Hand-over after the visit to a façade-repair start-up.

They want a drone with a powered arm on its front that holds a suction tool against a wall, cleans the spot and lets them work there without scaffolding. Three aircraft this year go straight to pilot crews, who must be able to fix them on site.

What they need:
- The tool carries 0.5 kg at its mouth. With the drone holding still, it covers a round patch 200 mm across. At the middle of the patch it takes up 120 mm of drift toward and away from the wall.
- Drawn right in, the tool's mouth stays at least 120 mm ahead of everything else.
- It holds on with at least 10 N, on walls up to 4 degrees off square.
- On supply flights, with the arm fitted, it also lifts 4.6 kg in their own rigid carrier. That load's centre lies 240 mm behind the aircraft's middle and 150 mm below the rotor arms' mid-height.
- Eight minutes at the wall per charge.
- At most 1.45 m wide, for the openings on site, and 12 kg with batteries but no load, for two people to lift.
- Site safety wants a radio stop that cuts rotors, arm and suction without software, while the computers keep logging.
- Dry days only, but plenty of wall dust.

They already own these, and we must fit them:
- batteries of 22.2 V and 6.6 Ah, 140 x 70 x 50 mm, 0.95 kg each
- a computer module 87 x 50 mm, with holes on 79 x 42 mm
- a lidar 65 mm square, with four M3 on 48 x 36 mm

They can pay about €12,000 to build each aircraft, with no tooling bill on top.

We have our usual machine shop and print room, plus suppliers for castings, mouldings, sheet metal, welding, composites, springs, rubber and circuit boards.

---

**Getting a tool past the rotors**

The hard part is the tool's place. It must work well ahead of the rotors, yet every gram out there pulls the aircraft's balance forward. The width limit of 1.45 m bears on the rotors at the same time.

I start from 22-inch propellers, 559 mm across. Six in a flat ring are at least 2 x (559 x cos 30° + 279.5) = 1,527 mm wide even with their discs touching, so that layout is out. Three single rotors would fit, but their torques don't cancel, and one of them would need a tilting mount. I choose three arms with two opposed rotors on each. The rotor axes lie 405 mm from the centre, which leaves 143 mm between neighbouring discs, and the arm points forward through one of these gaps.

Each motor is rated at 1.0 N m and turns at 5,300 rpm unloaded, so its shaft gives 555 W at most. I estimate 58 N from a pair and 175 N in all, still to be tested.

For the manipulator I first size a plain jointed arm. Its mouth would be about 0.52 m from the shoulder at full reach. The payload alone then asks 0.5 x 9.81 x 0.52 = 2.6 N m, before the arm's own weight and that of the motors along it. A delta keeps its motors on the base and moves only light links, so I take that. Its shoulders sit 92 mm from the axis, with 125 mm links, 250 mm rods and wrists at 55 mm.

The shoulders turn from 0 to 65 degrees between urethane buffers. On the axis this moves the platform from 190 to 347 mm ahead of the shoulders. At 250 mm ahead, a circle of 110 mm radius stays inside the stops all round.

On that circle the static torque is highest at the top, where the lower rods carry 1.35 times the hanging weight. With 1 kg hanging, payload included, that is 9.81 x 1.35 x 0.125 = 1.7 N m. One smart servo is good for about 1.4 N m continuously, so two work each shoulder from both ends of its axis, for 2.8 N m rated and 6 N m peak. The second copies the first one's drive, so they can't fight. Each pair of rods runs parallel, 60 mm apart, which keeps the tool's angle constant. The ball joints allow 42 degrees, and I expect to use 36.

**Suction that also cleans**

A small diaphragm pump would hold well but move little dust. I use a 60 mm radial vacuum fan of 200 W. On the platform it would add 145 g to the moving mass, so it sits in a cone on the arm's base and draws through a stretch hose. The tool body is the dust cup and holds a pleated filter.

A 5 mm bleed hole keeps air flowing past the fan when the mouth is sealed. I expect 0.16 bar to remain, and on a 32 mm mouth that is 0.016 x 804 = 13 N. The tool dips by 5 degrees. Its sponge lip stands 7 mm proud of the nozzle and can take up 10 degrees (38 x tan 10° = 6.7 mm), which leaves 5 for the wall.

**A frame for three aircraft**

The price and the volume rule out moulds. Carbon sheet would be stiffer, but phenolic laminate is cheaper, routs straight from a drawing, doesn't conduct beside the boards and lets radio through. The hub is two 3 mm laminate plates, 54 mm apart. Aluminium backs the laminate where loads gather: a 7075 bridge above the front leg, and square bars behind the delta's base.

The arms are 30 x 30 x 1.5 mm aluminium box. Full thrust gives 58 x 265 = 15,400 N mm at the outer hub bolt. With the bolt hole taken out, the section modulus is about 1,365 mm³, so the stress is 11 MPa. Strength doesn't set the section. Its bore has to pass the leads with their plugs on.

The motor mounts are milled. Legs, guard rods and forearm rods are sawn from 7075 tube. Platform, upper links, arm sockets, cone and tool are printed in nylon powder, which needs no tooling and allows undercuts. The guards' roots and tips are cheap filament prints, bonded to their rods, and a crew can swap a whole guard by its one cross bolt. Each drum has three guards. Between the roots of the two side ones there is no room for another root and its bolt, so the outer guard's rod sits straight in a milled snout of the drum.

**Power, and how to stop it**

Hovering at the wall loads the front pairs most. On a supply flight I estimate 55 N from each. Taking the aft load off relieves each by only 45 x (405 - 240) / 607.5 / 2 = 6 N, so they still work at 49 N of 58. Scaling shaft power with thrust to the power 1.5, and adding losses, fan and electronics, I get about 2.5 kW. Three packs hold 440 Wh, and four fifths of that lasts just under eight and a half minutes. Two packs fall short of seven.

The packs lie between the arms. The two rear ones slide outward. The manipulator blocks the front bay's mouth, so that pack drops out through a hatch in the floor.

Each pack has a keyed plug and a 70 A fuse. Full thrust with fan and servos draws about 169 A, or 56 A a pack. Transistors on the power board are the main switch. Their gate supply runs through the radio stop's contact and an arming button in series, so either one cuts rotors, servos and fan without software. The avionics converter is fed from ahead of the switch and stays on.

The speed controllers' supply and signal leads run inside the arms and leave through grommets close by. The motors' leads cross the drum and reach the windings through vents in the motor plates, which leaves the drum's outer side free for its guard. Servo leads pass through the window in the delta's base. The range sensor's lead follows the hose with slack.

**Building and mending**

The lower plate gets its leg sockets, power board, posts and bay walls first, and then the upper plate closes the hub. Each arm is built on the bench, slides into its slit socket and is clamped by four M4 bolts, so a crew can swap a whole arm. The computer stack lifts out as one unit. The manipulator is also built on the bench and screws on through its rails. The cone, hose and front pack follow, and the propellers go on last, after each motor's direction is checked. Two screws free the nozzle for emptying.

**Check against the brief**

- Patch of 200 mm: to be tested. The shoulders' stops allow 220 mm, but software must also keep the rods off the hose, which may cost some of the edge.
- Drift of 120 mm: to be tested with the hose on. The stops allow 156 mm on the axis.
- Mouth 120 mm ahead: met with 22-inch propellers, 159 mm beyond the guard tips when drawn in.
- 0.5 kg at the tool: not met at full suction. The static torque is 1.7 of 2.8 N m, but the hose's pull comes on top. At 0.16 bar its 46 mm bore can pull 27 N, so low in the patch the lower shoulder needs up to 0.125 x (0.78 x 9.81 + 0.86 x 27) = 3.9 N m. A narrower hose or stronger servos must cure that.
- 10 N of hold: to be tested, 13 N expected.
- Cleaning: to be tested. The bleed hole is in the cone, so a sealed mouth lifts no dust. If the draught before contact is too weak, the tool needs its own air inlet.
- Wall 4 degrees off square: to be tested. The lip has the travel, with 5 degrees left after the tool's dip, but the suction must also squeeze it shut.
- 4.6 kg aft: not met with a safe reserve. All-up mass is about 16.2 kg, or 159 N of 175 N, which is a limit for calm air and no everyday load. Before release, stronger motors and larger propellers, which the model doesn't have, must give at least 1.5 x 55 = 83 N from each pair, and more for their own added weight. On 22-inch propellers the rotors' 6 x 555 / 22.2 = 150 A would grow to 150 x (83 / 58)^1.5 = 257 A, above the packs' 3 x 79 = 237 A, and whether larger ones can cure that within the width, the mouth's lead and the 12 kg is still open. The carrier screws into the four inner posts of the rear bays, outside the tail rotors' disc, but the load itself hangs in their wash.
- Eight minutes: to be tested, with the mass of stronger motors on board. Under half a minute is left for the flight there and back, so power or mass must come down.
- Width: met with 22-inch propellers, 1,287 mm over the guards.
- 12 kg: to be weighed. I aimed at 10 kg, and I estimate 11.1 kg in laminate and aluminium, before stronger motors.
- Radio stop: not shown yet. The power board's circuit isn't drawn, and a transistor that fails shorted would defeat the stop, so a second cut-off must be worked out.
- Their batteries, computer and lidar: met. The bays are 72 mm wide and 54 mm high, and both hole patterns match. The front bay is at most 140.7 mm long, so it must grow if any of their packs measures more.
- Repair on site: to be tested with a crew. Arms, guards, computer stack and manipulator all unbolt.
- Dust: the filter keeps the tool's dust from the fan, but the bleed hole lets in unfiltered air, motors and servos are unsealed and the ball joints run dry. Their life is to be tested.
- €12,000: not costed. Laminate, stock sections, printed nylon and bought drives serve it, and no piece needs a mould. Quotes are still to be gathered.

Some weak spots remain. The guards keep the discs 40 mm behind their tips at a wall ahead. Beyond each arm's end, the two side guards alone would reach only 320 x cos 56° + 13 x sin 56° = 190 mm from the rotor's axis, 90 mm short of the blades' tips, so the third guard points straight out there. A flat wall across two neighbouring tips would still come within 320 x cos 28° + 13 x sin 28° - 279.5 = 9 mm of the discs, so how far guards and blades bend is to be tested. The upper disc lies 50 mm above the tips' faces, so a lean of 10 degrees toward the wall already uses up those 9 mm, and the guards must get longer. The front pairs have little thrust in reserve. The arm and cone stand in the lidar's forward view; what they hide must be worked out, and the lidar moved if flight needs it. The servos have no brakes, so the arm sinks onto its buffers when they are off. The packs work in parallel and must go in equally charged, so comparators on the power board keep the main switch open until their voltages match. Once it has closed they have no say, so a sagging pack can't open it in flight. Nor can they then keep out an unequal pack, so the crew must release the arming button before changing any pack. With every drive at its peak, each pack would give 86 A for seconds, above its 79 A rating, so each speed controller is set to stop at 32 A. With 17 A for fan and servos that makes 6 x 32 + 17 = 209 A, just within the three 70 A fuses, and leaves the packs some room for uneven sharing. The fuses have none, so a lower limit or larger fuses must be settled before release.

design.py (build123d, millimetres) builds the pieces and their assembly, and ends with product, the parts list, where each made piece names the folder of its shop programs. Its other words: bodies: what moves as one, the first standing still; joins: how the copies of a body hold; joints: a tree, each at 0 in the pose drawn; stops: copies that meet at the end of a range; loops: pins that close a linkage; cables: drawn only; order: each copy with the way it comes from, and how far; show: about six seconds of the product at work; slings: cloth or cord fast to two bodies; yearly: how many are made in a year; spec: the ratings, loads, sizes and flows of such a product; drives: what moves each axis; tools: tool points with their payload; balances: it walks, flies, swims or balances. Part 1 of 4:

FILE: design.py
"""Coaxial tricopter with a delta manipulator, a suction tool and a dome lidar."""

import math

from build123d import *


# ---- Airframe. In the hub's frame x points along the manipulator, and z = 0 is the arms' mid-plane.
MID_H, HEADING = 230, 30
ROTOR_R, PROP_D, PROP_PITCH = 405, 558.8, 152.4  # 22 x 6 inch
CLEAR = {2.5: 2.7, 3: 3.4, 4: 4.5}  # clearance holes by thread
SINK_D = 6.8  # seat of an ISO 10642 M3 head
PILOT_D = 2.3  # for 2.9 tapping screws in nylon
INSERT_D, INSERT_L, INSERT_HOLE_L = 4, 5, 7  # M3 heat-set inserts
PLATE_T, THIN_T = 3, 2
WASHER = {3: (3.2, 7, 0.5), 4: (4.3, 9, 0.8)}  # ISO 7089: bore, diameter, thickness
PRINT_PLAY = 0.5  # on the diameter or width, where a sintered piece slides into or over another

HUB_GAP = 54
HUB_IN, HUB_OUT = HUB_GAP / 2, HUB_GAP / 2 + PLATE_T
PRONG_END, PRONG_W, PRONG_ROOT_W = 238, 104, 120
LOBE_END, LOBE_W, HUB_BLEND_R, CORNER_R = 155, 56, 35, 6
WEB_END = 200  # the lower plate is webbed on both sides of the tail arm
WEB_WINDOW, WEB_WINDOW_AT = (44, 20), (138, -74)
TOP_WINDOWS, WINDOW_W = [(116, 140), (154, 186)], 54
FLOOR_WINDOWS, FLOOR_WINDOW_W, FLOOR_VENT_D = [(104, 140), (150, 190)], 44, 50
STACK_WINDOW, FEED_HOLE_D, FEED_HOLE_AT = (110, 96, 20), 22, (77, -19)
NETWORK_X, NETWORK_NOTCH = 14, (24, 78)  # the Ethernet socket, and the width and end of the plate's notch in front of it
NOSE_END, NOSE_POST_X, NOSE_POST_L = 286, 272, HUB_GAP - PLATE_T  # the front leg stands on an alloy bridge between four posts
BRIDGE_SPAN, BRIDGE_W = (224, 284), 103
HATCH_PLAY, HATCH_NOTCH = 0.5, (19.5, 33.5, 72)  # the front pack comes out downward; its leads' notches: from, to, end
HATCH_STRAP_XS, STRAP_BAR, STRAP_SLOT_W = (122, 204), (45, 51), 3  # the hatch's straps loop round bars in the lower plate's edges
PACK_PADS, PACK_LEAD_HOLE = [(37, 12), (46, 12)], (24, 12)  # plus and minus on the power board, and the slot below them

POST_D, POST_EDGE, POST_XS, POST_Y, POST_THREAD_L = 6, 0.3, (152, 230), 45, 11
PACK, PACK_X, PACK_PLAY = (140, 70, 50), 93, 1
PAD, PAD_PITCH = (25, 10, HUB_GAP - PACK[2]), (96, 56)
SIDE_PAD, SIDE_PAD_Z = (25, 7, 1.5), 15.5
RIBBON, RIBBON_TAIL, RIBBON_NOTCH = (90, 20, 0.5), 22, (22, 6)
GATE, GATE_NOTCHES = (80, 53.6), [(-26, 16), (24, 10)]  # each notch's place and width
WALL_Y, WALL_SPAN, WALL_RAILS = PACK[1] / 2 + PACK_PLAY + THIN_T / 2, (98, 224), (15, 8)
WALL_TABS, END_WALL_TABS, TAB_L, TAB_PLAY = (126, 200), (0,), 12, 0.3
END_WALL_W, END_WALL_X = 38, PACK_X - THIN_T / 2 - 0.2
STRAP_W, STRAP_T, STRAP_Z = 25, 1.5, 1
PACK_PLUG, MONITOR, PACK_PLUG_AT, PACK_LEAD_D, PACK_LEAD_Z = (42, 21, 11), (34, 16, 9), (186, 30), 5.5, -12  # the plug is an XT90 pair
FUSE, FUSE_X = (56, 20, 24), 112  # holder for a MIDI fuse (ISO 8820-5: 41 x 12, on M5 studs 30 apart)
FRONT_PLUG_AT, FRONT_FUSE_AT, FRONT_MONITOR_AT = (63, -34), (24.5, -35), (173, -45)  # clear of the hatch
PLUG_SCREWS, HOLDER_SCREWS, HOLDER_THREAD_L = [(-16, 0), (-6, 0)], [(-12, 0), (12, 0)], 6.5

ARM_S, ARM_WALL, ARM_SPAN = 30, 1.5, (78, 361)
ARM_BOLT_XS, FLANK_BOLT = (95, 140), (147, 21)
SOCKET_W, SOCKET_LIP, SOCKET_WALL = 40, 3, 3
SOCKET_SLIT, SOCKET_RIB, SOCKET_LEAD_IN = 0.6, 24, (1, 3)
PLUG_SPAN, PLUG_CHANNEL = (86, 149), (9, 18)
GROMMET_X, GROMMET_D, GROMMET_WALL = 256, 20, 2  # the hole passes an XT60 plug
ESC, ESC_X, ESC_TIE, ESC_TIE_X = (72, 36, 12), 319, (4.8, 1.2), 310
ESC_RIBS, ESC_RIB_PITCH, ESC_RIB_X, ESC_SEAM = 6, 5, 13, 4

MOUNT_D, MOUNT_WALL, MOUNT_H, NECK_BLEND_R = 72, 3, 36, 8.5
NECK_X = ARM_SPAN[1] - ROTOR_R
TONGUE_S, TONGUE_L, TONGUE_BOLT_XS, TONGUE_HOLE_D = 26.6, 43, (-79, -52), 14
TONGUE_HOLE_X = sum(TONGUE_BOLT_XS) / 2
NECK_SCREW, NECK_THREAD_L = (-39.5, 8), 9
PHASE_HOLES = [(135, 14), (-135, 14)]  # angle round the drum and diameter
MOTOR_D, MOTOR_H, MOTOR_PCD = 68, 34, 25  # 60 mm outrunner: four M3 on 25
MOTOR_BASE_H, BELL_Z, BEARING_ZS = 6, 24, (2.5, 18)
PROP_PCD, PROP_HUB_H, BLADE_T, BLADE_PIVOT = 18, 11, 5, 25
BLADE_ROWS = [(56, 33, 4.6), (85, 46, 4), (130, 44, 3.2), (190, 34, 2.4), (245, 23, 1.7), (270, 15, 1.2), (PROP_D / 2, 5, 0.8)]  # radius, chord, thickness

GUARD_SPLAY, GUARD_R, GUARD_BOLT_R, EAR_R, SADDLE_PLAY = 56, 320, 41, 5.5, 0.15
TUBE_D, TUBE_WALL, TUBE_BORE = 10, 1, 10.3
ROOT_CORE, ROOT_WINGS = (26, MOUNT_H - 0.4), (36, 20)  # width and height
ROOT_PAD_R, ROOT_END_R, ROOT_BOSS_D, GUARD_ROD_SPAN = 50, 75, 24, (49, 310)
TIP_BLOCK, TIP_DROP, TIP_T, TIP_SLOT = (42, 26, 28), 84, (19, 13), (12, 24, 64)
SNOUT_S, SNOUT_END, SNOUT_BORE, SNOUT_BOLT, OUTER_ROD_START = 16, 54, 10.1, (45, 0), 36  # holds the outer guard; any longer, it would bar the way to the side guards' nuts

LEG_XS = (255, 220, 220)
LEG_SOCKET_D, LEG_SOCKET_H, LEG_SOCKET_FLOOR, LEG_SCREW_R = (42, 26), 30, 3, 15
FOOT_D, FOOT_H, FOOT_SOLE = 14, 20, 4
LEG_L = MID_H - HUB_OUT - LEG_SOCKET_FLOOR - FOOT_SOLE

# ---- Electronics
STACK_TURN, DECK, DECK_POST_H, DECK_POSTS = -60, (174, 72), 25, (128, 52)
DECK_Z = HUB_OUT + DECK_POST_H
BOARD, BOARD_T, BOARD_HOLES, SPACER_H = (87, 50), 1.6, (79, 42), 15  # Jetson TX2 module pattern
BUS_Z = DECK_Z - SPACER_H - BOARD_T
CARRIER_Z = BUS_Z - SPACER_H - BOARD_T
MODULE_H, MODULE_FAN_D, FIN_PITCH, FINS, CRADLE_FLOOR, CRADLE_H = 16, 36, 5, (13, 7), 3, 11
RJ45, BOOT_L = (11.7, 14, 8), 22  # the part of an 8P8C plug that enters its socket, and its boot
CRADLE_Z = CARRIER_Z - MODULE_H - CRADLE_FLOOR
PILOT, PILOT_X, DAMPERS, DAMPER_H = (84, 44, 12), 6, (56, 28), 4
ANTENNA_X, ANTENNA_Y, ANTENNA_H = -75, 16, 111
RECEIVER, RECEIVER_X = (18, 34, 9), -53
STOP_RECEIVER_X = 77  # under the deck
SWITCH_XS, SWITCH_BUSH_L = (66, 82), 7  # on the upper plate, midway between two rotors and below their blades
POWER_BOARD_AF, POWER_BOARD_POST_R, POWER_BOARD_POST_H = 104, 48, 10
POWER_BOARD_Z = POWER_BOARD_POST_H - HUB_IN
REGULATOR_SOCKET_Y, FAN_SOCKET_Y, AVIONICS_SOCKET_AT = -1, -17.5, (-39, -22.5)  # on the power board
STOP_SOCKET_AT, ARMING_SOCKET_AT = (47.5, -10), (47.5, 0)  # on the power board, toward the right rear slot
BUS_PORTS = {  # each socket's mouth on the bus board's edge, and the way it faces
    **{name: (x, BOARD[1] / 2, 90) for name, x in (("servo supply", 28), ("right servos", 13), ("lower servos", -1), ("left servos", -15), ("left arm", -29))},
    **{name: (x, -BOARD[1] / 2, -90) for name, x in (("tail arm", -29), ("flight controller", -12), ("avionics supply", 6), ("carrier", 22))},
    **{name: (BOARD[0] / 2, y, 0) for name, y in (("lidar supply", 11), ("right arm", 0), ("servo switch", -11))},
}
XT60, XT60_PINS, XT60_PITCH = (16, 15.6, 8.2), (2.7, 7.2), 17.2  # AMASS XT60 keyed power connector
MICRO_FIT_PEG = (3, 4.6)  # Molex Micro-Fit 3.0 socket: its peg's hole, and that hole's distance from the mouth
REGULATOR, REGULATOR_HOLES, REGULATOR_X = (56, 36, 20), 44, 135
LIDAR_X, LIDAR_S, LIDAR_H, LIDAR_HOLES = 128, 65, 60, (36, 48)  # Livox Mid-360 base: four M3, 36 x 48
LIDAR_PLATE, LIDAR_PLATE_X, LIDAR_POSTS, LIDAR_POST_H = (84, 68), 136, (70, 48), 40
LIDAR_Z = HUB_OUT + LIDAR_POST_H

# ---- Manipulator. In the delta's frame z points forward and x down.
DELTA_X, DELTA_Z = 323, 104
SHOULDER_R, UPPER_L, FOREARM_L, WRIST_R = 92, 125, 250, 55
ROD_PITCH = 60  # each pair of rods runs parallel on one shoulder
PLATFORM_AT = (58, 0, 239)
SHOULDER_RANGE = (0, 65)  # from the base's plane; buffers end it, and keep the whole arm 20 from the rotor discs
BUFFER, BUFFER_R, STOP_LUG = (8, 11), 22.5, (26, 8)
BUFFER_TURN = 180 - (SHOULDER_RANGE[1] - SHOULDER_RANGE[0]) / 2
SERVO, SERVO_NOSE, SERVO_FACE_Y, SERVO_HOLES = (58.5, 33.5, 44), 13.5, 50, (40, 32)
SERVO_MID = SHOULDER_R + SERVO_NOSE - SERVO[0] / 2
HORN_D, HORN_H, HORN_PCD = 26, 4, 22
BASE_T, BASE_LOBE_W, BASE_WINDOW_D, BASE_BLEND_R = 4, 104, 76, 30
BASE_FRONT = DELTA_X - SERVO[1] / 2
BASE_REAR = BASE_FRONT - BASE_T
LINK_T, LINK_HUB_D, LINK_ROOT_W, LINK_END_D, LINK_KNEE, LINK_END_Y = 7, 29, 24, 13, 45, 50
BALL_D, BALL_W, EYE_D, EYE_W, EYE_L = 10, 12, 14, 3.4, 20
AXLE_D, AXLE_EDGE, AXLE_L, AXLE_THREAD_L = 8, 1.3, ROD_PITCH - BALL_W, 12
ELBOW_CONE_D, ELBOW_CONE_H, ELBOW_CONE_LAND = (4.8, 11), LINK_END_Y - LINK_T - (ROD_PITCH + BALL_W) / 2, 1
ROD_D, ROD_WALL = 5, 1
STUD_THREAD_L, STUD_RELIEF, STUD_COLLAR, STUD_SHANK = 8, (2.3, 1.5), (5, 2), (2.7, 10)
ROD_START = EYE_L + STUD_COLLAR[1]
ROD_L = FOREARM_L - 2 * ROD_START
LUG_D, LUG_W, PLATFORM_ZS, PLATFORM_AF = 15, 34, (6, 11), 100

BAR_S, SIDE_Y = 10, 37
RAIL_SPAN, RAIL_BOLT_XS, RAIL_TAP_XS = (146, 278), (*POST_XS, NOSE_POST_X), (171, 246)
DOWEL, DOWEL_SEAT_D, DOWEL_X, DOWEL_OUT = (3, 10), 2.98, 190, 2.8  # ISO 2338
PEDESTAL_H, UPRIGHT_L = 70, 162  # the uprights back the delta's base as far as its upper servos
UPRIGHT_TAP_XS, UPRIGHT_SIDE_TAP_XS = (8, 62, 136, 156), (16, 54)
SIDE_OUTLINE = [(146, HUB_OUT), (242, HUB_OUT), (262, 0), (BASE_REAR, 0), (BASE_REAR, PEDESTAL_H), (205, PEDESTAL_H), (146, 44)]
SIDE_WINDOWS = [[(172, 44), (204, 44), (204, 61)], [(211, 63), (213, 43), (238, 43)], [(226, 63), (250, 43), (272, 63)], [(258, 36), (284, 8), (284, 60)]]

CONE_AT, CONE_LEAN, CONE_D, CONE_H, CONE_WALL = (252, 126), 21, (81, 50), 78, 2
CAP_D, CAP_H, CAP_R, CAP_WALL, CAP_SCREW_R, CAP_LUG_H = 83, 30, 12, 2.5, 45.5, 5
CONE_FOOT, CONE_FOOT_R, STRUT_D, STRUT_PITCH = (12, 56, 8), 68, 7, 32
FAN_D, FAN_INLET_D, FAN_ZS, FAN_MOTOR_D, FAN_MOTOR_Z = 60, 28, (14, 30), 36, -20  # its shroud lies between two heights in the cone
FAN_WIRE_TURN, FAN_WIRE_Z, CAP_BORE, SKIRT_H = -78, 9, 74, 3
GASKET_DS, GASKET_T, GASKET_GAP = (41.5, 49.4), 4, 2.5
BLEED_D, BLEED_Z = 5, 66  # lets cooling air reach the fan while the lip is sealed or the filter is choked
FAN_ESC, FAN_ESC_AT = (40, 20, 8), (200, 55)
LEAD_CLIP_AT, TWIN_CLIP_AT, BUS_CLIP_AT, LEAD_CLIP_H = (116, -43), (97, -15), (215, 8), 6
FAN_CORES, REGULATOR_CORES = [(-3, 3, "red"), (0.4, 3, "black"), (3.2, 1.6, "grey")], [(1.5, 2.4, "red"), (-1.5, 2.4, "black")]  # place in the clip, diameter, colour
BUS_LEADS = [(y, 4.5, "black") for y in (0, 6, -6)]
SPIGOT_D, SPIGOT_L, CLIP_INSET, CLIP_W = 46.5, 22, 7, 9
BARB_H, BARB_L = 0.5, 3
HOSE_D, HOSE_ROOT_D, HOSE_BORE, HOSE_PITCH, HOSE_BENDS = 55, 52.5, 46, 10, (76, 40)
TOOL_DIP, TOOL_Z, TOOL_AF, TOOL_L, TOOL_SCREW_R, TOOL_FLANGE_T = 5, 15, 56, 80, 35, 6
KEEL, KEEL_GAP = (46, 20, 12), 9  # the gap lets a driver reach the lowest screw
PILOT_H, FILTER, FILTER_FLANGE_T, PLEAT_H = 2, (38, 45), 2, 5
NOZZLE_D, NOZZLE_BORE, NOZZLE_SPIGOT, NOZZLE_L, NOZZLE_SCREW_Z = 44, 28, 20, 48, -6
O_RING, O_RING_GROOVE, O_RING_Z = (37, 3), (37.8, 3.8), -14
NOZZLE_RINGS = [(60, 22, 26), (50, 38, 44)]  # diameter, from, to
LIP_D, LIP_L, LIP_SEAT = 38, 26, (32, 19)
HOOD, HOOD_Z, HOOD_ROOF_W, HOOD_SCREWS = (36, 34, 24), 36, 56, 38
HOOD_BOSS_L, HOOD_PILOT_L = 8.5, 7  # the bosses end clear of the filter
SENSOR, SENSOR_LEAD_Z = (16, 28, 12), 28

# ---- Frames
UP, DOWN = Location(), Rot(180, 0, 0)
BASE = (Align.CENTER, Align.CENTER, Align.MIN)
HANG = (Align.CENTER, Align.CENTER, Align.MAX)
HUB = Pos(0, 0, MID_H) * Rot(0, 0, HEADING)
SLOT_TURNS = [Rot(0, 0, 120 * k) for k in range(3)]
ARM_TURNS = [Rot(0, 0, 60 + 120 * k) for k in range(3)]  # left, tail, right
SLOTS = [HUB * turn for turn in SLOT_TURNS]
ARMS = [HUB * turn for turn in ARM_TURNS]
ROTORS = [arm * Pos(ROTOR_R, 0, 0) for arm in ARMS]
MOUNT_FACES = [rotor * way * Pos(0, 0, MOUNT_H / 2) for rotor in ROTORS for way in (UP, DOWN)]
MOTORS = [face * Pos(0, 0, PLATE_T) for face in MOUNT_FACES]
BELLS = [motor * Rot(0, 0, GUARD_SPLAY) for motor in MOTORS]
PROPS = [bell * Pos(0, 0, MOTOR_H) for bell in BELLS]
GUARDS = [rotor * Rot(0, 0, s * GUARD_SPLAY) for rotor in ROTORS for s in (1, -1)]
ARM_FLANKS = [arm * Pos(0, s * ARM_S / 2, 0) * Rot(-s * 90, 0, 0) for arm in ARMS for s in (1, -1)]
FLOOR = Pos(0, 0, -HUB_OUT)
PLUG_SEATS = [Pos(*FRONT_PLUG_AT) * Rot(0, 0, 90)] + [turn * Pos(PACK_PLUG_AT[0], -PACK_PLUG_AT[1]) for turn in SLOT_TURNS[1:]]  # x toward the pack's leads
FUSE_SEATS = [Pos(*FRONT_FUSE_AT) * Rot(0, 0, -90)] + [turn * Pos(FUSE_X, -PACK_PLUG_AT[1]) for turn in SLOT_TURNS[1:]]  # x toward the plug
MONITOR_SEATS = [Pos(*FRONT_MONITOR_AT) * Rot(0, 0, 180)] + [turn * Pos(*PACK_PLUG_AT) for turn in SLOT_TURNS[1:]]
LEG_SEATS = [turn * Pos(x, 0, 0) * Rot(0, 0, a) for turn, x, a in zip(SLOT_TURNS, LEG_XS, (180, 0, 0))]
LEGS = [HUB * FLOOR * seat for seat in LEG_SEATS]
STACK = HUB * Rot(0, 0, STACK_TURN)
POWER_PORTS = [turn * Pos(POWER_BOARD_AF / 2, s * XT60_PITCH / 2, BOARD_T) for turn in ARM_TURNS for s in (1, -1)]
POWER_BOARD = HUB * Pos(0, 0, POWER_BOARD_Z)
NETWORK_PORT = Pos(NETWORK_X, BOARD[1] / 2, BOARD_T + 6.5)
DELTA = HUB * Plane((DELTA_X, 0, DELTA_Z), (0, 0, -1), (1, 0, 0)).location
LIMBS = [DELTA * turn for turn in SLOT_TURNS]
PLATFORM = DELTA * Pos(PLATFORM_AT)
WRISTS = [PLATFORM * turn * Pos(WRIST_R, 0, 0) for turn in SLOT_TURNS]
TOOL_SEAT = Pos(0, 0, TOOL_Z) * Rot(0, TOOL_DIP, 0)
TOOL = PLATFORM * TOOL_SEAT
NOZZLE = TOOL * Pos(0, 0, TOOL_L)
HOOD_SEAT = Pos(-TOOL_AF / 2, 0, HOOD_Z) * Rot(0, -90, 0)
CONE = HUB * Pos(CONE_AT[0], 0, CONE_AT[1]) * Rot(0, CONE_LEAN, 0)
CONE_FEET = [limb * Pos(CONE_FOOT_R, 0, BASE_REAR - DELTA_X) for limb in LIMBS[1:]]
OUTWARD = [Rot(-90, 0, 0), Rot(90, 0, 0)]  # z toward +y, and toward -y


def spot(frame, x=0, y=0, z=0):
    """A point of a frame, in the product's coordinates."""
    return (frame * Pos(x, y, z)).position


def way(frame, x=0, y=0, z=0):
    """A direction of a frame, in the product's coordinates."""
    return (spot(frame, x, y, z) - spot(frame)).normalized()


def polar(r, degrees):
    return r * math.cos(math.radians(degrees)), r * math.sin(math.radians(degrees))


def ring(r, count, start=0):
    return [polar(r, start + 360 * k / count) for k in range(count)]


def corners(length, width, x=0):
    return [(x + i * length / 2, j * width / 2) for i in (-1, 1) for j in (1, -1)]


def shoulder_angles(platform_at):
    """The three upper links' angles from the base's plane, for a place of the platform."""
    angles = []
    for turn in SLOT_TURNS:
        x, y, z = spot(turn.inverse(), *platform_at) + Vector(WRIST_R - SHOULDER_R, 0, 0)
        reach = math.hypot(x, z)
        bend = math.acos((UPPER_L**2 + reach**2 + y**2 - FOREARM_L**2) / (2 * UPPER_L * reach))
        angles.append(math.degrees(math.atan2(z, x) - bend))
    return angles


def forearm_frame(elbow, wrist, side):
    """At the elbow's ball: x along the rod, z as near the axle's line as the rod lets it lie."""
    start, end = spot(elbow, y=side * ROD_PITCH / 2), spot(wrist, y=side * ROD_PITCH / 2)
    along, axle = (end - start).normalized(), way(elbow, y=1)
    return Plane(start, along, axle - along * axle.dot(along)).location


POSE = shoulder_angles(PLATFORM_AT)
SHOULDERS = [limb * Pos(SHOULDER_R, 0, 0) * Rot(0, -angle, 0) for limb, angle in zip(LIMBS, POSE)]
ELBOWS = [shoulder * Pos(UPPER_L, 0, 0) for shoulder in SHOULDERS]
SERVOS = [limb * Pos(SHOULDER_R, 0, 0) * out * Pos(0, 0, SERVO_FACE_Y) for limb in LIMBS for out in OUTWARD]
HORNS = [shoulder * out * Pos(0, 0, SERVO_FACE_Y) for shoulder in SHOULDERS for out in OUTWARD]
FOREARMS = [forearm_frame(elbow, wrist, side) for elbow, wrist in zip(ELBOWS, WRISTS) for side in (1, -1)]
ROD_ENDS = [end for rod in FOREARMS for end in (rod, rod * Pos(FOREARM_L, 0, 0) * Rot(0, 0, 180))]
BALLS = [joint * out * Pos(0, 0, ROD_PITCH / 2) for pair in zip(ELBOWS, WRISTS) for out in OUTWARD for joint in pair]

# ---- Hole patterns that several pieces share
POST_SPOTS = [(x, s * POST_Y) for x in POST_XS for s in (1, -1)]
NOSE_POSTS = [(NOSE_POST_X, s * POST_Y) for s in (1, -1)]
DOWELS = [(DOWEL_X, s * POST_Y) for s in (1, -1)]
HOLDER_SPOTS = [seat * Pos(x, y) for seats, points in ((PLUG_SEATS, PLUG_SCREWS), (FUSE_SEATS + MONITOR_SEATS, HOLDER_SCREWS)) for seat in seats for x, y in points]
EARS = [polar(GUARD_BOLT_R, s * GUARD_SPLAY) for s in (1, -1)]
BUFFER_SPOTS = [polar(BUFFER_R, s * BUFFER_TURN) for s in (1, -1)]
SOCKET_BOLTS = [(FLANK_BOLT[0], s * FLANK_BOLT[1]) for s in (1, -1)]
ARM_BOLTS = [(x, 0) for x in ARM_BOLT_XS]
NECK_SCREWS = [(NECK_SCREW[0], s * NECK_SCREW[1]) for s in (1, -1)] + EARS
MOTOR_SCREWS = ring(MOTOR_PCD / 2, 4, 45)
PROP_SCREWS = ring(PROP_PCD / 2, 2, 90)
TONGUE_BOLTS = [(x, 0) for x in TONGUE_BOLT_XS]
LEG_SCREWS = ring(LEG_SCREW_R, 3, 180)
POWER_BOARD_POSTS = ring(POWER_BOARD_POST_R, 3, 30)
REGULATOR_SCREWS = ring(REGULATOR_HOLES / 2, 2)
LIDAR_POST_SPOTS = corners(*LIDAR_POSTS, LIDAR_PLATE_X)
LIDAR_SCREWS = corners(*LIDAR_HOLES, LIDAR_X)
SWITCHES = [SLOT_TURNS[2] * Pos(x, 0, 0) for x in SWITCH_XS]
ANTENNAS = [(ANTENNA_X, s * ANTENNA_Y) for s in (1, -1)]
SERVO_SCREWS = [(x, s * (SERVO_FACE_Y - SERVO[2] / 2) + y) for s in (1, -1) for x, y in corners(*SERVO_HOLES, SERVO_MID)]
HORN_SCREWS = ring(HORN_PCD / 2, 4, 45)
UPRIGHT_SCREWS = [(DELTA_Z - z, s * (SIDE_Y - BAR_S / 2)) for s in (1, -1) for z in UPRIGHT_TAP_XS]
RAIL_SIDE_SCREWS = [(x, HUB_OUT + BAR_S / 2) for x in RAIL_TAP_XS]
UPRIGHT_SIDE_SCREWS = [(BASE_REAR - BAR_S / 2, z) for z in UPRIGHT_SIDE_TAP_XS]
CAP_SCREWS = ring(CAP_SCREW_R, 3, 60)
TOOL_SCREWS = ring(TOOL_SCREW_R, 3)


def profile(points, plane=Plane.XZ):
    """A closed outline on a plane; on XZ it is the (radius, height) section of a round piece."""
    with BuildSketch(plane) as sketch:
        Polygon(*points, align=None)
    return sketch.sketch


def near(shapes, points, within=1.0):
    """Those vertices that lie at the given points."""
    return [v for v in shapes if any(math.hypot(v.X - x, v.Y - y) < within for x, y in points)]


def span_window(start, end, width):
    with Locations(((start + end) / 2, 0)):
        RectangleRounded(end - start, width, CORNER_R, mode=Mode.SUBTRACT)


def holes(points, d):
    with Locations(*points):
        Circle(d / 2, mode=Mode.SUBTRACT)


# ======== Hub


def hub_outline(webbed):
    """Three battery prongs and three arm lobes; the lower plate has the tail's webs and the front leg's nose."""
    with BuildSketch() as outline:
        with PolarLocations(0, 3):
            Polygon((0, -PRONG_ROOT_W / 2), (PRONG_END, -PRONG_W / 2), (PRONG_END, PRONG_W / 2), (0, PRONG_ROOT_W / 2), align=None)
        with PolarLocations(0, 3, 60):
            Rectangle(LOBE_END, LOBE_W, align=(Align.MIN, Align.CENTER))
        if webbed:
            x, y, _ = spot(SLOT_TURNS[1], WEB_END, PRONG_W / 2)
            Polygon((0, 0), (x, y), (-LOBE_END, LOBE_W / 2), (-LOBE_END, -LOBE_W / 2), (x, -y), align=None)
            Rectangle(NOSE_END, PRONG_W, align=(Align.MIN, Align.CENTER))
        fillet([v for v in outline.vertices() if math.hypot(v.X, v.Y) < LOBE_END * 0.7], HUB_BLEND_R)
        tips = [spot(turn, PRONG_END, s * PRONG_W / 2) for turn in SLOT_TURNS[1 if webbed else 0:] for s in (1, -1)]
        tips += [spot(turn, LOBE_END, s * LOBE_W / 2) for turn in ARM_TURNS for s in (1, -1)]
        if webbed:
            tips += [Vector(NOSE_END, s * PRONG_W / 2) for s in (1, -1)]
            tips += [v for v in outline.vertices() if v.X < 0 and abs(math.hypot(v.X, v.Y) - WEB_END) < 15]
        fillet(near(outline.vertices(), [(p.X, p.Y) for p in tips]), CORNER_R)
        with Locations(*SLOT_TURNS):
            holes(POST_SPOTS, CLEAR[3])
            tabs = [Pos(x, s * WALL_Y) for x in WALL_TABS for s in (1, -1)]
            tabs += [Pos(END_WALL_X, y) * Rot(0, 0, 90) for y in END_WALL_TABS]
            with Locations(*tabs):
                SlotCenterToCenter(TAB_L + TAB_PLAY, THIN_T + TAB_PLAY, mode=Mode.SUBTRACT)
        with Locations(*ARM_TURNS):
            holes(ARM_BOLTS + SOCKET_BOLTS, CLEAR[4])
    return outline.sketch


def make_upper_plate():
    with BuildPart() as plate:
        with BuildSketch():
            add(hub_outline(False))
            with Locations(*SLOT_TURNS[1:]):
                for span in TOP_WINDOWS:
                    span_window(*span, WINDOW_W)
            with Locations(Rot(0, 0, STACK_TURN)):
                RectangleRounded(*STACK_WINDOW, mode=Mode.SUBTRACT)
                with Locations((NETWORK_X, 0)):
                    RectangleRounded(*NETWORK_NOTCH, CORNER_R, align=(Align.CENTER, Align.MIN), mode=Mode.SUBTRACT)
                holes(corners(*DECK_POSTS), CLEAR[3])
            holes([FEED_HOLE_AT], FEED_HOLE_D)
            holes(SWITCHES, 6.2)
            holes(DOWELS, DOWEL[0] + 0.1)
        extrude(amount=PLATE_T)
        with Locations(DOWN):
            with Locations(*LIDAR_POST_SPOTS, *[(REGULATOR_X + x, y) for x, y in REGULATOR_SCREWS]):
                CounterSinkHole(CLEAR[3] / 2, SINK_D / 2, counter_sink_angle=90)
    return plate.part


def hatch_outline(play):
    """The front slot's open floor, less so much play all round."""
    start, end = END_WALL_X + THIN_T / 2, PACK_X + PACK[0] + PACK_PLAY
    with BuildSketch() as outline:
        with Locations(((start + end) / 2, 0)):
            RectangleRounded(end - start - 2 * play, 2 * WALL_Y - THIN_T - 2 * play, 2.5 - play)
    return outline.sketch


def make_hatch():
    """Lies in the lower plate's opening, where two straps draw it up against the pack."""
    with BuildPart() as hatch:
        with BuildSketch():
            add(hatch_outline(HATCH_PLAY))
            span_window(HATCH_STRAP_XS[0] + STRAP_W, HATCH_STRAP_XS[1] - STRAP_W, FLOOR_WINDOW_W)
        extrude(amount=PLATE_T)
    return hatch.part


def make_hatch_strap():
    """Hook-and-loop strap under the hatch, looped round a bar of the lower plate at each end."""
    inner, outer = STRAP_BAR
    with BuildPart() as strap:
        with BuildSketch(Plane.YZ):
            Rectangle(2 * inner, STRAP_T, align=(Align.CENTER, Align.MAX))
            with Locations(*[(s * (inner + outer) / 2, PLATE_T / 2) for s in (1, -1)]):
                RectangleRounded(outer - inner + 2 * STRAP_T, PLATE_T + 2 * STRAP_T, 1)
                Rectangle(outer - inner, PLATE_T, mode=Mode.SUBTRACT)
        extrude(amount=STRAP_W / 2, both=True)
    return strap.part


def make_leg_bridge():
    """Takes the front leg's load to four posts; the front gate stands in its fork."""
    start, end = BRIDGE_SPAN
    with BuildPart() as bridge:
        with BuildSketch():
            with Locations(((start + end) / 2, 0)):
                RectangleRounded(end - start, BRIDGE_W, 4)
            with Locations((PACK_X + PACK[0] + THIN_T + 0.5, 0)):
                RectangleRounded(end - start, GATE[0] + 1, 1, align=(Align.MAX, Align.CENTER), mode=Mode.SUBTRACT)
            holes(POST_SPOTS[2:] + NOSE_POSTS, CLEAR[3])
            with Locations(LEG_SEATS[0]):
                holes(LEG_SCREWS, CLEAR[3])
        extrude(amount=PLATE_T)
    return bridge.part


def make_lower_plate():
    inner, outer, notch_end = HATCH_NOTCH
    with BuildPart() as plate:
        with BuildSketch():
            add(hub_outline(True))
            add(hatch_outline(0), mode=Mode.SUBTRACT)
            with Locations(*[(PACK_X, s * (inner + outer) / 2) for s in (1, -1)]):
                RectangleRounded(2 * (PACK_X - notch_end), outer - inner, 3, mode=Mode.SUBTRACT)
            for x in HATCH_STRAP_XS:
                for y, width in ((STRAP_BAR[0] - STRAP_SLOT_W / 2, STRAP_SLOT_W), (STRAP_BAR[1] + CORNER_R, 2 * CORNER_R)):
                    with Locations((x, y), (x, -y)):
                        SlotCenterToCenter(STRAP_W, width, mode=Mode.SUBTRACT)
            holes(NOSE_POSTS, CLEAR[3])
            with Locations(LEG_SEATS[0]):
                holes(LEG_SCREWS, CLEAR[3])
            with Locations(*SLOT_TURNS[1:]):
                for span in FLOOR_WINDOWS:
                    span_window(*span, FLOOR_WINDOW_W)
            with Locations(*SLOT_TURNS):
                with Locations((Vector(PACK_PADS[0]) + Vector(PACK_PADS[1])) / 2):
                    RectangleRounded(*PACK_LEAD_HOLE, 3, mode=Mode.SUBTRACT)
            for turn, s in ((SLOT_TURNS[1], -1), (SLOT_TURNS[2], 1)):
                with Locations(turn * Pos(WEB_WINDOW_AT[0], s * WEB_WINDOW_AT[1]) * Rot(0, 0, s * 30)):
                    SlotOverall(*WEB_WINDOW, mode=Mode.SUBTRACT)
            holes([(0, 0)], FLOOR_VENT_D)
            holes(POWER_BOARD_POSTS, CLEAR[3])
        extrude(amount=PLATE_T)
        with Locations((0, 0, PLATE_T)):
            with Locations(*[seat * Pos(x, y) for seat in LEG_SEATS[1:] for x, y in LEG_SCREWS], *HOLDER_SPOTS):
                CounterSinkHole(CLEAR[3] / 2, SINK_D / 2, counter_sink_angle=90)
    return plate.part


def tabbed_wall(start, end, tabs):
    """A wall between the hub plates, with a relief for the cutter at each tab's root."""
    relief = (THIN_T + TAB_PLAY) / 2
    with BuildSketch() as wall:
        with Locations(((start + end) / 2, 0)):
            Rectangle(end - start, HUB_GAP)
        with Locations(*[(x, 0) for x in tabs]):
            Rectangle(TAB_L, 2 * HUB_OUT - TAB_PLAY)
            holes(corners(TAB_L + 2 * relief, HUB_GAP), 2 * relief)
    return wall.sketch


def make_slot_wall():
    top, bottom = HUB_IN - WALL_RAILS[0], WALL_RAILS[1] - HUB_IN
    with BuildPart() as wall:
        with BuildSketch():
            add(tabbed_wall(*WALL_SPAN, WALL_TABS))
            with Locations((0, (top + bottom) / 2)):
                span_window(WALL_SPAN[0] + WALL_RAILS[1], WALL_SPAN[1] - WALL_RAILS[1], top - bottom)
        extrude(amount=THIN_T / 2, both=True)
    return wall.part


def make_end_wall():
    with BuildPart() as wall:
        with BuildSketch():
            add(tabbed_wall(-END_WALL_W / 2, END_WALL_W / 2, END_WALL_TABS))
        extrude(amount=THIN_T / 2, both=True)
    return wall.part


def make_slot_gate():
    """Closes a slot behind its strap; the pack's leads and its ribbon leave through the notches."""
    with BuildPart() as gate:
        with BuildSketch():
            RectangleRounded(*GATE, 2)
            for x, width in GATE_NOTCHES:
                with Locations((x, -GATE[1] / 2)):
                    SlotOverall(2 * (PACK_LEAD_Z + GATE[1] / 2 + 8), width, rotation=90, mode=Mode.SUBTRACT)
            with Locations((0, -GATE[1] / 2)):
                RectangleRounded(RIBBON_NOTCH[0], 2 * RIBBON_NOTCH[1], 3, mode=Mode.SUBTRACT)
        extrude(amount=THIN_T)
    return gate.part


def tap_both_ends(length, depth):
    """M3 in each end of a round piece that stands on z = 0, each with its drilled run-out."""
    for end in (Pos(0, 0, length), DOWN):
        with Locations(end):
            Cylinder(1.5, depth, align=HANG, mode=Mode.SUBTRACT)
            Cylinder(1.25, depth + 2, align=HANG, mode=Mode.SUBTRACT)


def tapped_post(length):
    with BuildPart() as post:
        Cylinder(POST_D / 2, length, align=BASE)
        chamfer(post.edges().filter_by(GeomType.CIRCLE), POST_EDGE)
        tap_both_ends(length, POST_THREAD_L)
    return post.part


def make_slot_post():
    return tapped_post(HUB_GAP)


def make_nose_post():
    return tapped_post(NOSE_POST_L)


def make_pack_pad():
    """Four small pads keep a pack off the screws in one hub plate, and yield to a thicker pack."""
    with BuildPart() as pad:
        with BuildSketch():
            RectangleRounded(*PAD[:2], 2)
        extrude(amount=PAD[2])
    return pad.part


def make_pull_ribbon():
    with BuildPart() as ribbon:
        Box(*RIBBON, align=(Align.MAX, Align.CENTER, Align.MAX))
    return ribbon.part


def make_side_pad():
    """Squeezed by a third, it takes up the spread of the packs' widths."""
    with BuildPart() as pad:
        with BuildSketch():
            RectangleRounded(*SIDE_PAD[:2], 2)
        extrude(amount=SIDE_PAD[2])
    return pad.part


def make_pack():
    with BuildPart() as pack:
        Box(*PACK, align=BASE)
        fillet(pack.edges(), 4)
    return pack.part


def make_strap():
    """Hook-and-loop strap across the pack's end, looped round the two outer posts."""
    with BuildPart() as strap:
        with BuildSketch():
            with Locations((0, POST_Y), (0, -POST_Y)):
                Circle(POST_D / 2 + STRAP_T)
            with Locations((POST_D / 2 + THIN_T, 0)):
                Rectangle(STRAP_T, 2 * POST_Y, align=(Align.MIN, Align.CENTER))
            with Locations((0, POST_Y), (0, -POST_Y)):
                Rectangle(POST_D / 2 + THIN_T + STRAP_T, POST_D + 2 * STRAP_T, align=(Align.MIN, Align.CENTER))
            holes([(0, POST_Y), (0, -POST_Y)], POST_D)
        extrude(amount=STRAP_W)
        fillet(strap.edges().filter_by(Axis.Z).group_by(Axis.X)[-1], 4)
    return strap.part


def make_pack_plug():
    """A mated pair of keyed plugs; the harness's half is screwed down."""
    with BuildPart() as plug:
        Box(*PACK_PLUG, align=HANG)
        fillet(plug.edges().filter_by(Axis.X).group_by(Axis.Z)[0], 4)
        with Locations((0, 0, -PACK_PLUG[2])):
            Box(0.6, PACK_PLUG[1], 1, mode=Mode.SUBTRACT)
        with Locations(*PLUG_SCREWS):
            Cylinder(1.5, HOLDER_THREAD_L, align=HANG, mode=Mode.SUBTRACT)
    return plug.part


def make_cell_monitor():
    with BuildPart() as monitor:
        Box(*MONITOR, align=HANG)
        chamfer(monitor.edges().group_by(Axis.Z)[0], 1)
        with Locations((-6, 0, -MONITOR[2])):
            Cylinder(1.5, 2, mode=Mode.SUBTRACT)  # the buzzer's port
        with Locations(*HOLDER_SCREWS):
            Cylinder(1.5, HOLDER_THREAD_L, align=HANG, mode=Mode.SUBTRACT)
    return monitor.part


def make_pack_fuse():
    with BuildPart() as holder:
        Box(*FUSE, align=HANG)
        fillet(holder.edges().group_by(Axis.Z)[0], 2)
        with Locations(*HOLDER_SCREWS):
            Cylinder(1.5, HOLDER_THREAD_L, align=HANG, mode=Mode.SUBTRACT)
    return holder.part


def make_leg_socket():
    wide, narrow = (d / 2 for d in LEG_SOCKET_D)
    with BuildPart() as socket:
        revolve(profile([(0, 0), (0, -LEG_SOCKET_H), (narrow, -LEG_SOCKET_H), (wide, -4), (wide, 0)]))
        fillet(socket.edges().sort_by(Axis.Z)[0], 4)
        with Locations(Pos(0, 0, -LEG_SOCKET_H) * DOWN):
            CounterSinkHole(TUBE_BORE / 2, TUBE_BORE / 2 + 0.6, LEG_SOCKET_H - LEG_SOCKET_FLOOR, 90)
        with Locations(*LEG_SCREWS):
            Cylinder(INSERT_D / 2, INSERT_HOLE_L, align=HANG, mode=Mode.SUBTRACT)
    return socket.part


def tube(d, wall, length):
    with BuildPart() as piece:
        with BuildSketch():
            Circle(d / 2)
            Circle(d / 2 - wall, mode=Mode.SUBTRACT)
        extrude(amount=length)
    return piece.part


def make_leg():
    return tube(TUBE_D, TUBE_WALL, LEG_L)


def make_foot():
    with BuildPart() as foot:
        Cylinder(FOOT_D / 2, FOOT_H, align=BASE)
        fillet(foot.edges().filter_by(GeomType.CIRCLE), 1.5)
        with Locations((0, 0, FOOT_SOLE)):
            Cylinder(TUBE_D / 2 - 0.3, FOOT_H, align=BASE, mode=Mode.SUBTRACT)
    return foot.part


# ======== Arms and guards


def make_arm_socket():
    """A clamp, drawn shut on the tube and slit along both sides as far as its lip. A rib under each arm bolt takes its pull to the tube's side walls."""
    start = ARM_SPAN[0] - SOCKET_LIP
    with BuildPart() as socket:
        with BuildSketch():
            with Locations(((start + LOBE_END) / 2, 0)):
                RectangleRounded(LOBE_END - start, SOCKET_W, 2)
            with Locations((FLANK_BOLT[0], 0)):
                RectangleRounded(2 * (LOBE_END - FLANK_BOLT[0]), LOBE_W - 2, CORNER_R)
        extrude(amount=HUB_IN, both=True)
        with BuildSketch(Plane.XY.offset(HUB_IN), Plane.XY.offset(-ARM_S / 2 - SOCKET_WALL)):
            with Locations((sum(ARM_BOLT_XS) / 2, 0)):
                RectangleRounded(ARM_BOLT_XS[1] - ARM_BOLT_XS[0] - SOCKET_RIB, SOCKET_W - 2 * SOCKET_WALL, 2)
        extrude(amount=ARM_S / 2 + SOCKET_WALL - HUB_IN, mode=Mode.SUBTRACT)
        with BuildSketch(Plane.YZ.offset(ARM_SPAN[0])):
            Rectangle(ARM_S + PRINT_PLAY, ARM_S)
        extrude(amount=LOBE_END, mode=Mode.SUBTRACT)
        mouth = socket.faces().sort_by(Axis.X)[-1]
        chamfer(mouth.inner_wires()[0].edges(), *SOCKET_LEAD_IN, reference=mouth)
        with Locations((start, 0, 0)):
            Box(2 * SOCKET_LIP, ARM_S - 2 * ARM_WALL, ARM_S - 2 * ARM_WALL, mode=Mode.SUBTRACT)
        with Locations((ARM_SPAN[0], 0, 0)):
            Box(LOBE_END, LOBE_W, SOCKET_SLIT, align=(Align.MIN, Align.CENTER, Align.CENTER), mode=Mode.SUBTRACT)
        with Locations(*ARM_BOLTS, *SOCKET_BOLTS):
            Hole(CLEAR[4] / 2)
    return socket.part


def make_root_plug():
    """Keeps the arm bolts from crushing the tube; the leads pass in its two channels."""
    length, size = PLUG_SPAN[1] - PLUG_SPAN[0], ARM_S - 2 * ARM_WALL - PRINT_PLAY
    with BuildPart() as plug:
        with Locations((sum(PLUG_SPAN) / 2, 0, 0)):
            Box(length, size, size)
            chamfer(plug.edges(), 0.8)
            with Locations((0, size / 2, 0), (0, -size / 2, 0)):
                Box(length, 2 * PLUG_CHANNEL[0], PLUG_CHANNEL[1], mode=Mode.SUBTRACT)
            Cylinder(9, size, mode=Mode.SUBTRACT)
        with Locations(*ARM_BOLTS):
            Hole(CLEAR[4] / 2)
    return plug.part


def make_arm_tube():
    with BuildPart() as arm:
        with BuildSketch(Plane.YZ.offset(ARM_SPAN[0])):
            RectangleRounded(ARM_S, ARM_S, ARM_WALL)
            Rectangle(ARM_S - 2 * ARM_WALL, ARM_S - 2 * ARM_WALL, mode=Mode.SUBTRACT)
        extrude(amount=ARM_SPAN[1] - ARM_SPAN[0])
        with Locations(*ARM_BOLTS, *[(ROTOR_R + x, 0) for x in TONGUE_BOLT_XS]):
            Hole(CLEAR[4] / 2)
        with BuildSketch(Plane.XZ):
            with Locations((GROMMET_X, 0)):
                Circle(GROMMET_D / 2)
        extrude(amount=ARM_S, both=True, mode=Mode.SUBTRACT)
    return arm.part


def make_grommet(hole=GROMMET_D, wall=ARM_WALL):
    bore, neck, rim = hole / 2 - GROMMET_WALL, hole / 2, hole / 2 + GROMMET_WALL
    with BuildPart() as grommet:
        revolve(profile([(bore, 0.6), (bore, -wall - 0.6), (neck, -wall - 1.2), (rim, -wall - 1.2), (rim, -wall), (neck, -wall), (neck, 0), (rim, 0), (rim, 1.2), (neck, 1.2)]))
    return grommet.part


def mount_outline():
    """The drum with its neck, and a lug for each side guard."""
    with BuildSketch() as outline:
        Circle(MOUNT_D / 2)
        Rectangle(-NECK_X, TONGUE_S, align=(Align.MAX, Align.CENTER))
        with Locations(*EARS):
            Circle(EAR_R)
        roots = [v for v in near(outline.vertices(), EARS, EAR_R + 0.1) if math.hypot(v.X, v.Y) < MOUNT_D / 2 + 0.1]
        fillet([v for v in outline.vertices() if NECK_X + 1 < v.X < 0] + roots, NECK_BLEND_R)
    return outline.sketch


def make_motor_mount():
    with BuildPart() as mount:
        extrude(mount_outline(), MOUNT_H / 2, both=True)
        root, side = MOUNT_D / 2, SNOUT_S / 2
        with BuildSketch():
            Polygon((root - 6, -side - 6), (root + 4, -side), (SNOUT_END, -side), (SNOUT_END, side), (root + 4, side), (root - 6, side + 6), align=None)
        extrude(amount=side, both=True)
        with Locations((NECK_X, 0, 0)):
            Box(TONGUE_L, TONGUE_S, TONGUE_S, align=(Align.MAX, Align.CENTER, Align.CENTER))
        chamfer(mount.edges().filter_by(Axis.Z).group_by(Axis.X)[0], 1)
        Hole(MOUNT_D / 2 - MOUNT_WALL)
        with Locations(SNOUT_BOLT):
            Hole(CLEAR[3] / 2)
        with Locations(Pos(SNOUT_END, 0, 0) * Rot(0, 90, 0)):
            Cylinder(SNOUT_BORE / 2, SNOUT_END - OUTER_ROD_START + 0.5, align=HANG, mode=Mode.SUBTRACT)
        with Locations(*TONGUE_BOLTS):
            Hole(CLEAR[4] / 2)
        with Locations(Pos(TONGUE_HOLE_X, 0, 0) * OUTWARD[0]):
            Cylinder(TONGUE_HOLE_D / 2, ARM_S, mode=Mode.SUBTRACT)
        with Locations(*[Rot(0, 0, s * GUARD_SPLAY) * Pos(GUARD_BOLT_R, 0, 0) * OUTWARD[0] for s in (1, -1)]):
            Cylinder(CLEAR[3] / 2, 4 * EAR_R, mode=Mode.SUBTRACT)
        for angle, d in PHASE_HOLES:
            with Locations(Rot(0, 0, angle) * Rot(0, 90, 0)):
                Cylinder(d / 2, MOUNT_D / 2 + 1, align=BASE, mode=Mode.SUBTRACT)
        with Locations(*[side * Pos(x, y, MOUNT_H / 2) for side in (UP, DOWN) for x, y in NECK_SCREWS]):
            Cylinder(1.5, NECK_THREAD_L, align=HANG, mode=Mode.SUBTRACT)
            Cylinder(1.25, NECK_THREAD_L + 2, align=HANG, mode=Mode.SUBTRACT)
    return mount.part


def make_motor_plate():
    with BuildPart() as plate:
        with BuildSketch():
            add(mount_outline())
            holes(NECK_SCREWS + MOTOR_SCREWS, CLEAR[3])
            holes([(0, 0)] + ring(23, 4), 12)  # shaft clearance, cooling and the motor's leads
        extrude(amount=PLATE_T)
    return plate.part


def make_guard_root():
    """Straddles a lug of the drum; its bolt runs through both wings and the lug."""
    start = MOUNT_D / 2 - 6
    with BuildPart() as root:
        with BuildSketch(Plane.YZ.offset(start)):
            RectangleRounded(*ROOT_CORE, 4)
            RectangleRounded(*ROOT_WINGS, 2)
        extrude(amount=ROOT_PAD_R - start)
        with Locations(Pos(ROOT_PAD_R, 0, 0) * Rot(0, 90, 0)):
            Cone(ROOT_BOSS_D / 2 + 0.5, ROOT_BOSS_D / 2 - 1, ROOT_END_R - ROOT_PAD_R, align=BASE)
        fillet(root.edges().filter_by(GeomType.CIRCLE).sort_by(Axis.X)[-1], 2)
        with BuildSketch():
            add(mount_outline(), rotation=-GUARD_SPLAY)
            offset(amount=SADDLE_PLAY)
        extrude(amount=MOUNT_H, both=True, mode=Mode.SUBTRACT)
        with Locations(Pos(ROOT_END_R, 0, 0) * Rot(0, 90, 0)):
            CounterSinkHole(TUBE_BORE / 2, TUBE_BORE / 2 + 0.6, ROOT_END_R - GUARD_ROD_SPAN[0] + 0.5, 90)
        with Locations(Pos(GUARD_BOLT_R, 0, 0) * OUTWARD[0]):
            Cylinder(CLEAR[3] / 2, ROOT_WINGS[0], mode=Mode.SUBTRACT)
    return root.part


def make_guard_rod():
    return tube(TUBE_D, TUBE_WALL, GUARD_ROD_SPAN[1] - GUARD_ROD_SPAN[0])


def make_outer_rod():
    """Points straight out from its drum, bolted into the snout without a root."""
    blank = tube(TUBE_D, TUBE_WALL, GUARD_ROD_SPAN[1] - OUTER_ROD_START)
    with BuildPart() as rod:
        add(blank)
        with Locations(Pos(0, 0, SNOUT_BOLT[0] - OUTER_ROD_START) * Rot(0, 90, 0)):
            Cylinder(CLEAR[3] / 2, 2 * TUBE_D, mode=Mode.SUBTRACT)
    return rod.part


def make_guard_tip():
    length, width, high = TIP_BLOCK
    slot_w, slot_from, slot_to = TIP_SLOT
    with BuildPart() as tip:
        with BuildSketch(Plane.XZ) as side:
            Polygon((0, high / 2), (-length, high / 2), (-length, -high / 2), (-TIP_T[0], -high / 2), (-TIP_T[1], -TIP_DROP), (0, -TIP_DROP), align=None)
            fillet(near(side.vertices(), [(-TIP_T[0], -high / 2)]), 3)
            chamfer(near(side.vertices(), [(0, high / 2)]), 3)
        extrude(amount=width / 2, both=True)
        chamfer([e for e in tip.edges() if abs(abs(e.center().Y) - width / 2) < 0.01], 1.2)
        with BuildSketch(Plane.YZ):
            with Locations((0, -(slot_from + slot_to) / 2)):
                RectangleRounded(slot_w, slot_to - slot_from, 3)
            Circle(TUBE_D / 2 - TUBE_WALL)
        extrude(amount=-length, mode=Mode.SUBTRACT)
        with Locations(Pos(-length, 0, 0) * Rot(0, -90, 0)):
            CounterSinkHole(TUBE_BORE / 2, TUBE_BORE / 2 + 0.6, length - GUARD_R + GUARD_ROD_SPAN[1], 90)
    return tip.part


# ======== Rotor drives (bought)


def make_motor_base():
    with BuildPart() as base:
        r = MOTOR_D / 2
        revolve(profile([(7.5, 0), (r - 3, 0), (r, 3), (r, MOTOR_BASE_H), (9.5, MOTOR_BASE_H), (9.5, BELL_Z - 1), (7.5, BELL_Z - 1),
                         (7.5, BEARING_ZS[1]), (6.5, BEARING_ZS[1]), (6.5, BEARING_ZS[0] + 5), (7.5, BEARING_ZS[0] + 5)]))
        with BuildSketch():
            with Locations(*MOTOR_SCREWS):
                Circle(1.5)
            with PolarLocations(23, 4):
                SlotOverall(20, 11, rotation=90)
        extrude(amount=MOTOR_BASE_H, mode=Mode.SUBTRACT)
    return base.part

def make_motor_stator():
    """24 wound teeth."""
    with BuildPart() as stator:
        with BuildSketch(Plane.XY.offset(10)):
            Circle(30)
            Circle(28.5, mode=Mode.SUBTRACT)
            with PolarLocations(29, 24, 7.5):
                Rectangle(4, 1.8, mode=Mode.SUBTRACT)
            Circle(19)
            Circle(9.5, mode=Mode.SUBTRACT)
        extrude(amount=10)
        with BuildSketch(Plane.XY.offset(8)):
            with PolarLocations(23.7, 24):
                Rectangle(10, 4.4)
        extrude(amount=14)
    return stator.part


def make_motor_bearing():  # 696
    with BuildPart() as bearing:
        revolve(profile([(3, 0), (4.4, 0), (4.4, 0.3), (6.2, 0.3), (6.2, 0), (7.5, 0), (7.5, 5), (6.2, 5), (6.2, 4.7), (4.4, 4.7), (4.4, 5), (3, 5)]))
    return bearing.part


def make_motor_bell():
    """The vented cap, with the shaft and its retaining collar."""
    r, shaft = MOTOR_D / 2, 2.98
    with BuildPart() as bell:
        revolve(profile([(0, 0.6), (4, 0.6), (4, BEARING_ZS[0] - 0.05), (shaft, BEARING_ZS[0] - 0.05), (shaft, BELL_Z - 0.95), (4, BELL_Z - 0.95), (4, 26), (13, 26),
                         (13, 29), (r - 2, 27.5), (r - 2, BELL_Z), (r, BELL_Z), (r, 28.5), (r - 2, 30.5), (14, 32), (13, MOTOR_H), (0, MOTOR_H)]))
        with BuildSketch(Plane.XY.offset(MOTOR_H)):
            with Locations(*PROP_SCREWS):
                Circle(1.5)
            with PolarLocations(23, 6):
                SlotOverall(14, 4, rotation=90)
        extrude(amount=-8, mode=Mode.SUBTRACT)
    return bell.part


def make_magnet_ring():
    """The steel ring, lined with 28 magnets."""
    with BuildPart() as magnets:
        with BuildSketch(Plane.XY.offset(MOTOR_BASE_H + 1)):
            Circle(MOTOR_D / 2)
            Circle(MOTOR_D / 2 - 1.6, mode=Mode.SUBTRACT)
        extrude(amount=BELL_Z - MOTOR_BASE_H - 1)
        with BuildSketch(Plane.XY.offset(9)):
            with PolarLocations(31.6, 28):
                Rectangle(2.4, 5.4)
        extrude(amount=12)
    return magnets.part


def make_propeller_hub():
    with BuildPart() as hub:
        with BuildSketch():
            SlotCenterToCenter(2 * BLADE_PIVOT, 18)
            Circle(14)
            holes(PROP_SCREWS, 3.2)
        extrude(amount=PROP_HUB_H)
        with Locations((BLADE_PIVOT, 0, PROP_HUB_H / 2), (-BLADE_PIVOT, 0, PROP_HUB_H / 2)):
            Box(21, 30, BLADE_T, mode=Mode.SUBTRACT)
            Cylinder(2, BLADE_T)
            with Locations((0, 0, PROP_HUB_H / 2)):
                Cylinder(3.5, 2, align=BASE)
    return hub.part


def blade(hand):
    """A twisted blade that folds on its pivot; hand 1 turns anticlockwise, seen from above."""
    with BuildPart() as piece:
        for r, chord, thick in [(BLADE_PIVOT + 5, 17, BLADE_T - 0.4), (BLADE_PIVOT + 12, 18, BLADE_T - 0.4), *BLADE_ROWS]:
            pitch = math.degrees(math.atan(PROP_PITCH / (2 * math.pi * r))) if r >= BLADE_ROWS[0][0] else 0
            with BuildSketch(Plane.YZ.offset(r)):
                Ellipse(chord / 2, thick / 2, rotation=hand * pitch)
        loft(ruled=True)
        with BuildSketch():
            with Locations((BLADE_PIVOT + 1, 0)):
                SlotCenterToCenter(2, 19)
        extrude(amount=BLADE_T / 2, both=True)
        with Locations((BLADE_PIVOT, 0)):
            Hole(2)
    return piece.part


def make_upper_blade():
    return blade(1)


def make_lower_blade():
    return blade(-1)


def make_speed_controller():
    with BuildPart() as case:
        Box(*ESC, align=BASE)
        chamfer(case.edges().group_by(Axis.Z)[-1], 1.5)
        with Locations((ESC_RIB_X, 0, ESC[2])):
            with GridLocations(ESC_RIB_PITCH, 1, ESC_RIBS, 1):
                Box(1.5, ESC[1] - 8, 1.2, mode=Mode.SUBTRACT)  # the heat sink's ribs
        with Locations(*[(s * (ESC[0] / 2 - ESC_SEAM), 0, ESC[2]) for s in (1, -1)]):
            Box(0.6, ESC[1], 1, mode=Mode.SUBTRACT)  # seams of the end caps
    return case.part


def make_controller_tie():
    """Goes round the arm and both its controllers."""
    width, thick = ESC_TIE
    with BuildPart() as tie:
        with BuildSketch(Plane.YZ):
            RectangleRounded(ARM_S + 2 * ESC[2] + 2 * thick, ESC[1] + 2 * thick, 2 + thick)
            RectangleRounded(ARM_S + 2 * ESC[2], ESC[1], 2, mode=Mode.SUBTRACT)
        extrude(amount=width / 2, both=True)
        with Locations((0, 0, -ESC[1] / 2)):
            Box(width + 3, 7, 5, align=HANG)
    return tie.part


def make_phase_plug():
    """The controller's three sleeved bullet sockets."""
    with BuildPart() as plug:
        with BuildSketch(Plane.YZ):
            with GridLocations(6, 1, 3, 1):
                Circle(2.7)
            Rectangle(12, 2)
        extrude(amount=10)
    return plug.part


# ======== Electronics


def make_deck():
    with BuildPart() as deck:
        with BuildSketch():
            RectangleRounded(*DECK, CORNER_R)
            holes(corners(*DECK_POSTS) + corners(*BOARD_HOLES), CLEAR[3])
            holes(ANTENNAS, 6.5)  # RP-SMA bulkheads
            with Locations((PILOT_X, 0)):
                RectangleRounded(DAMPERS[0] - 18, BOARD_HOLES[1], CORNER_R, mode=Mode.SUBTRACT)  # vent
        extrude(amount=THIN_T)
    return deck.part


def make_lidar_plate():
    with BuildPart() as plate:
        with BuildSketch():
            with Locations((LIDAR_PLATE_X, 0)):
                RectangleRounded(*LIDAR_PLATE, CORNER_R)
            holes(LIDAR_SCREWS, CLEAR[3])
            holes([(LIDAR_X, 0)], 36)
        extrude(amount=PLATE_T)
        with Locations(*[(x, y, PLATE_T) for x, y in LIDAR_POST_SPOTS]):
            CounterSinkHole(CLEAR[3] / 2, SINK_D / 2, counter_sink_angle=90)
    return plate.part


def make_cradle():
    """The module's fan draws through the floor, and blows out at both open sides."""
    with BuildPart() as cradle:
        with BuildSketch():
            RectangleRounded(BOARD[0] + 5, BOARD[1] + 5, 4)
        extrude(amount=CRADLE_H)
        with Locations((0, 0, CRADLE_FLOOR)):
            Box(BOARD[0] + 0.6, BOARD[1] + 0.6, CRADLE_H, align=BASE, mode=Mode.SUBTRACT)
            Box((FINS[0] + 1) * FIN_PITCH, BOARD[0], CRADLE_H, align=BASE, mode=Mode.SUBTRACT)
        Hole(MODULE_FAN_D / 2 + 1)
        with Locations(*corners(*BOARD_HOLES)):
            Hole(CLEAR[3] / 2)
    return cradle.part


def stack_board():
    with BuildSketch() as outline:
        RectangleRounded(*BOARD, 3)
        holes(corners(*BOARD_HOLES), 3.2)
    return outline.sketch


def make_bus_board():
    with BuildPart() as board:
        with BuildSketch():
            add(stack_board())
            holes([(x, y - MICRO_FIT_PEG[1]) for name, (x, y, _) in BUS_PORTS.items() if name.endswith("servos")], MICRO_FIT_PEG[0])
        extrude(amount=BOARD_T)
    return board.part


def make_power_board():
    with BuildPart() as board:
        with BuildSketch():
            RegularPolygon(POWER_BOARD_AF / 2, 6, major_radius=False, rotation=30)
            holes(POWER_BOARD_POSTS, 3.2)
            with Locations(*SLOT_TURNS):
                holes(PACK_PADS, 4.4)
            with Locations(*[port * Pos(-XT60[0], 0, -BOARD_T) for port in POWER_PORTS]):
                holes(ring(XT60_PINS[1] / 2, 2, 90), XT60_PINS[0])
        extrude(amount=BOARD_T)
    return board.part


def make_power_socket():
    with BuildPart() as socket:
        Box(*XT60, align=(Align.MAX, Align.CENTER, Align.MIN))
        with BuildSketch(Plane.YZ):
            with Locations((0, XT60[2] / 2)):
                add(xt60_key())
        extrude(amount=-8, mode=Mode.SUBTRACT)
    return socket.part
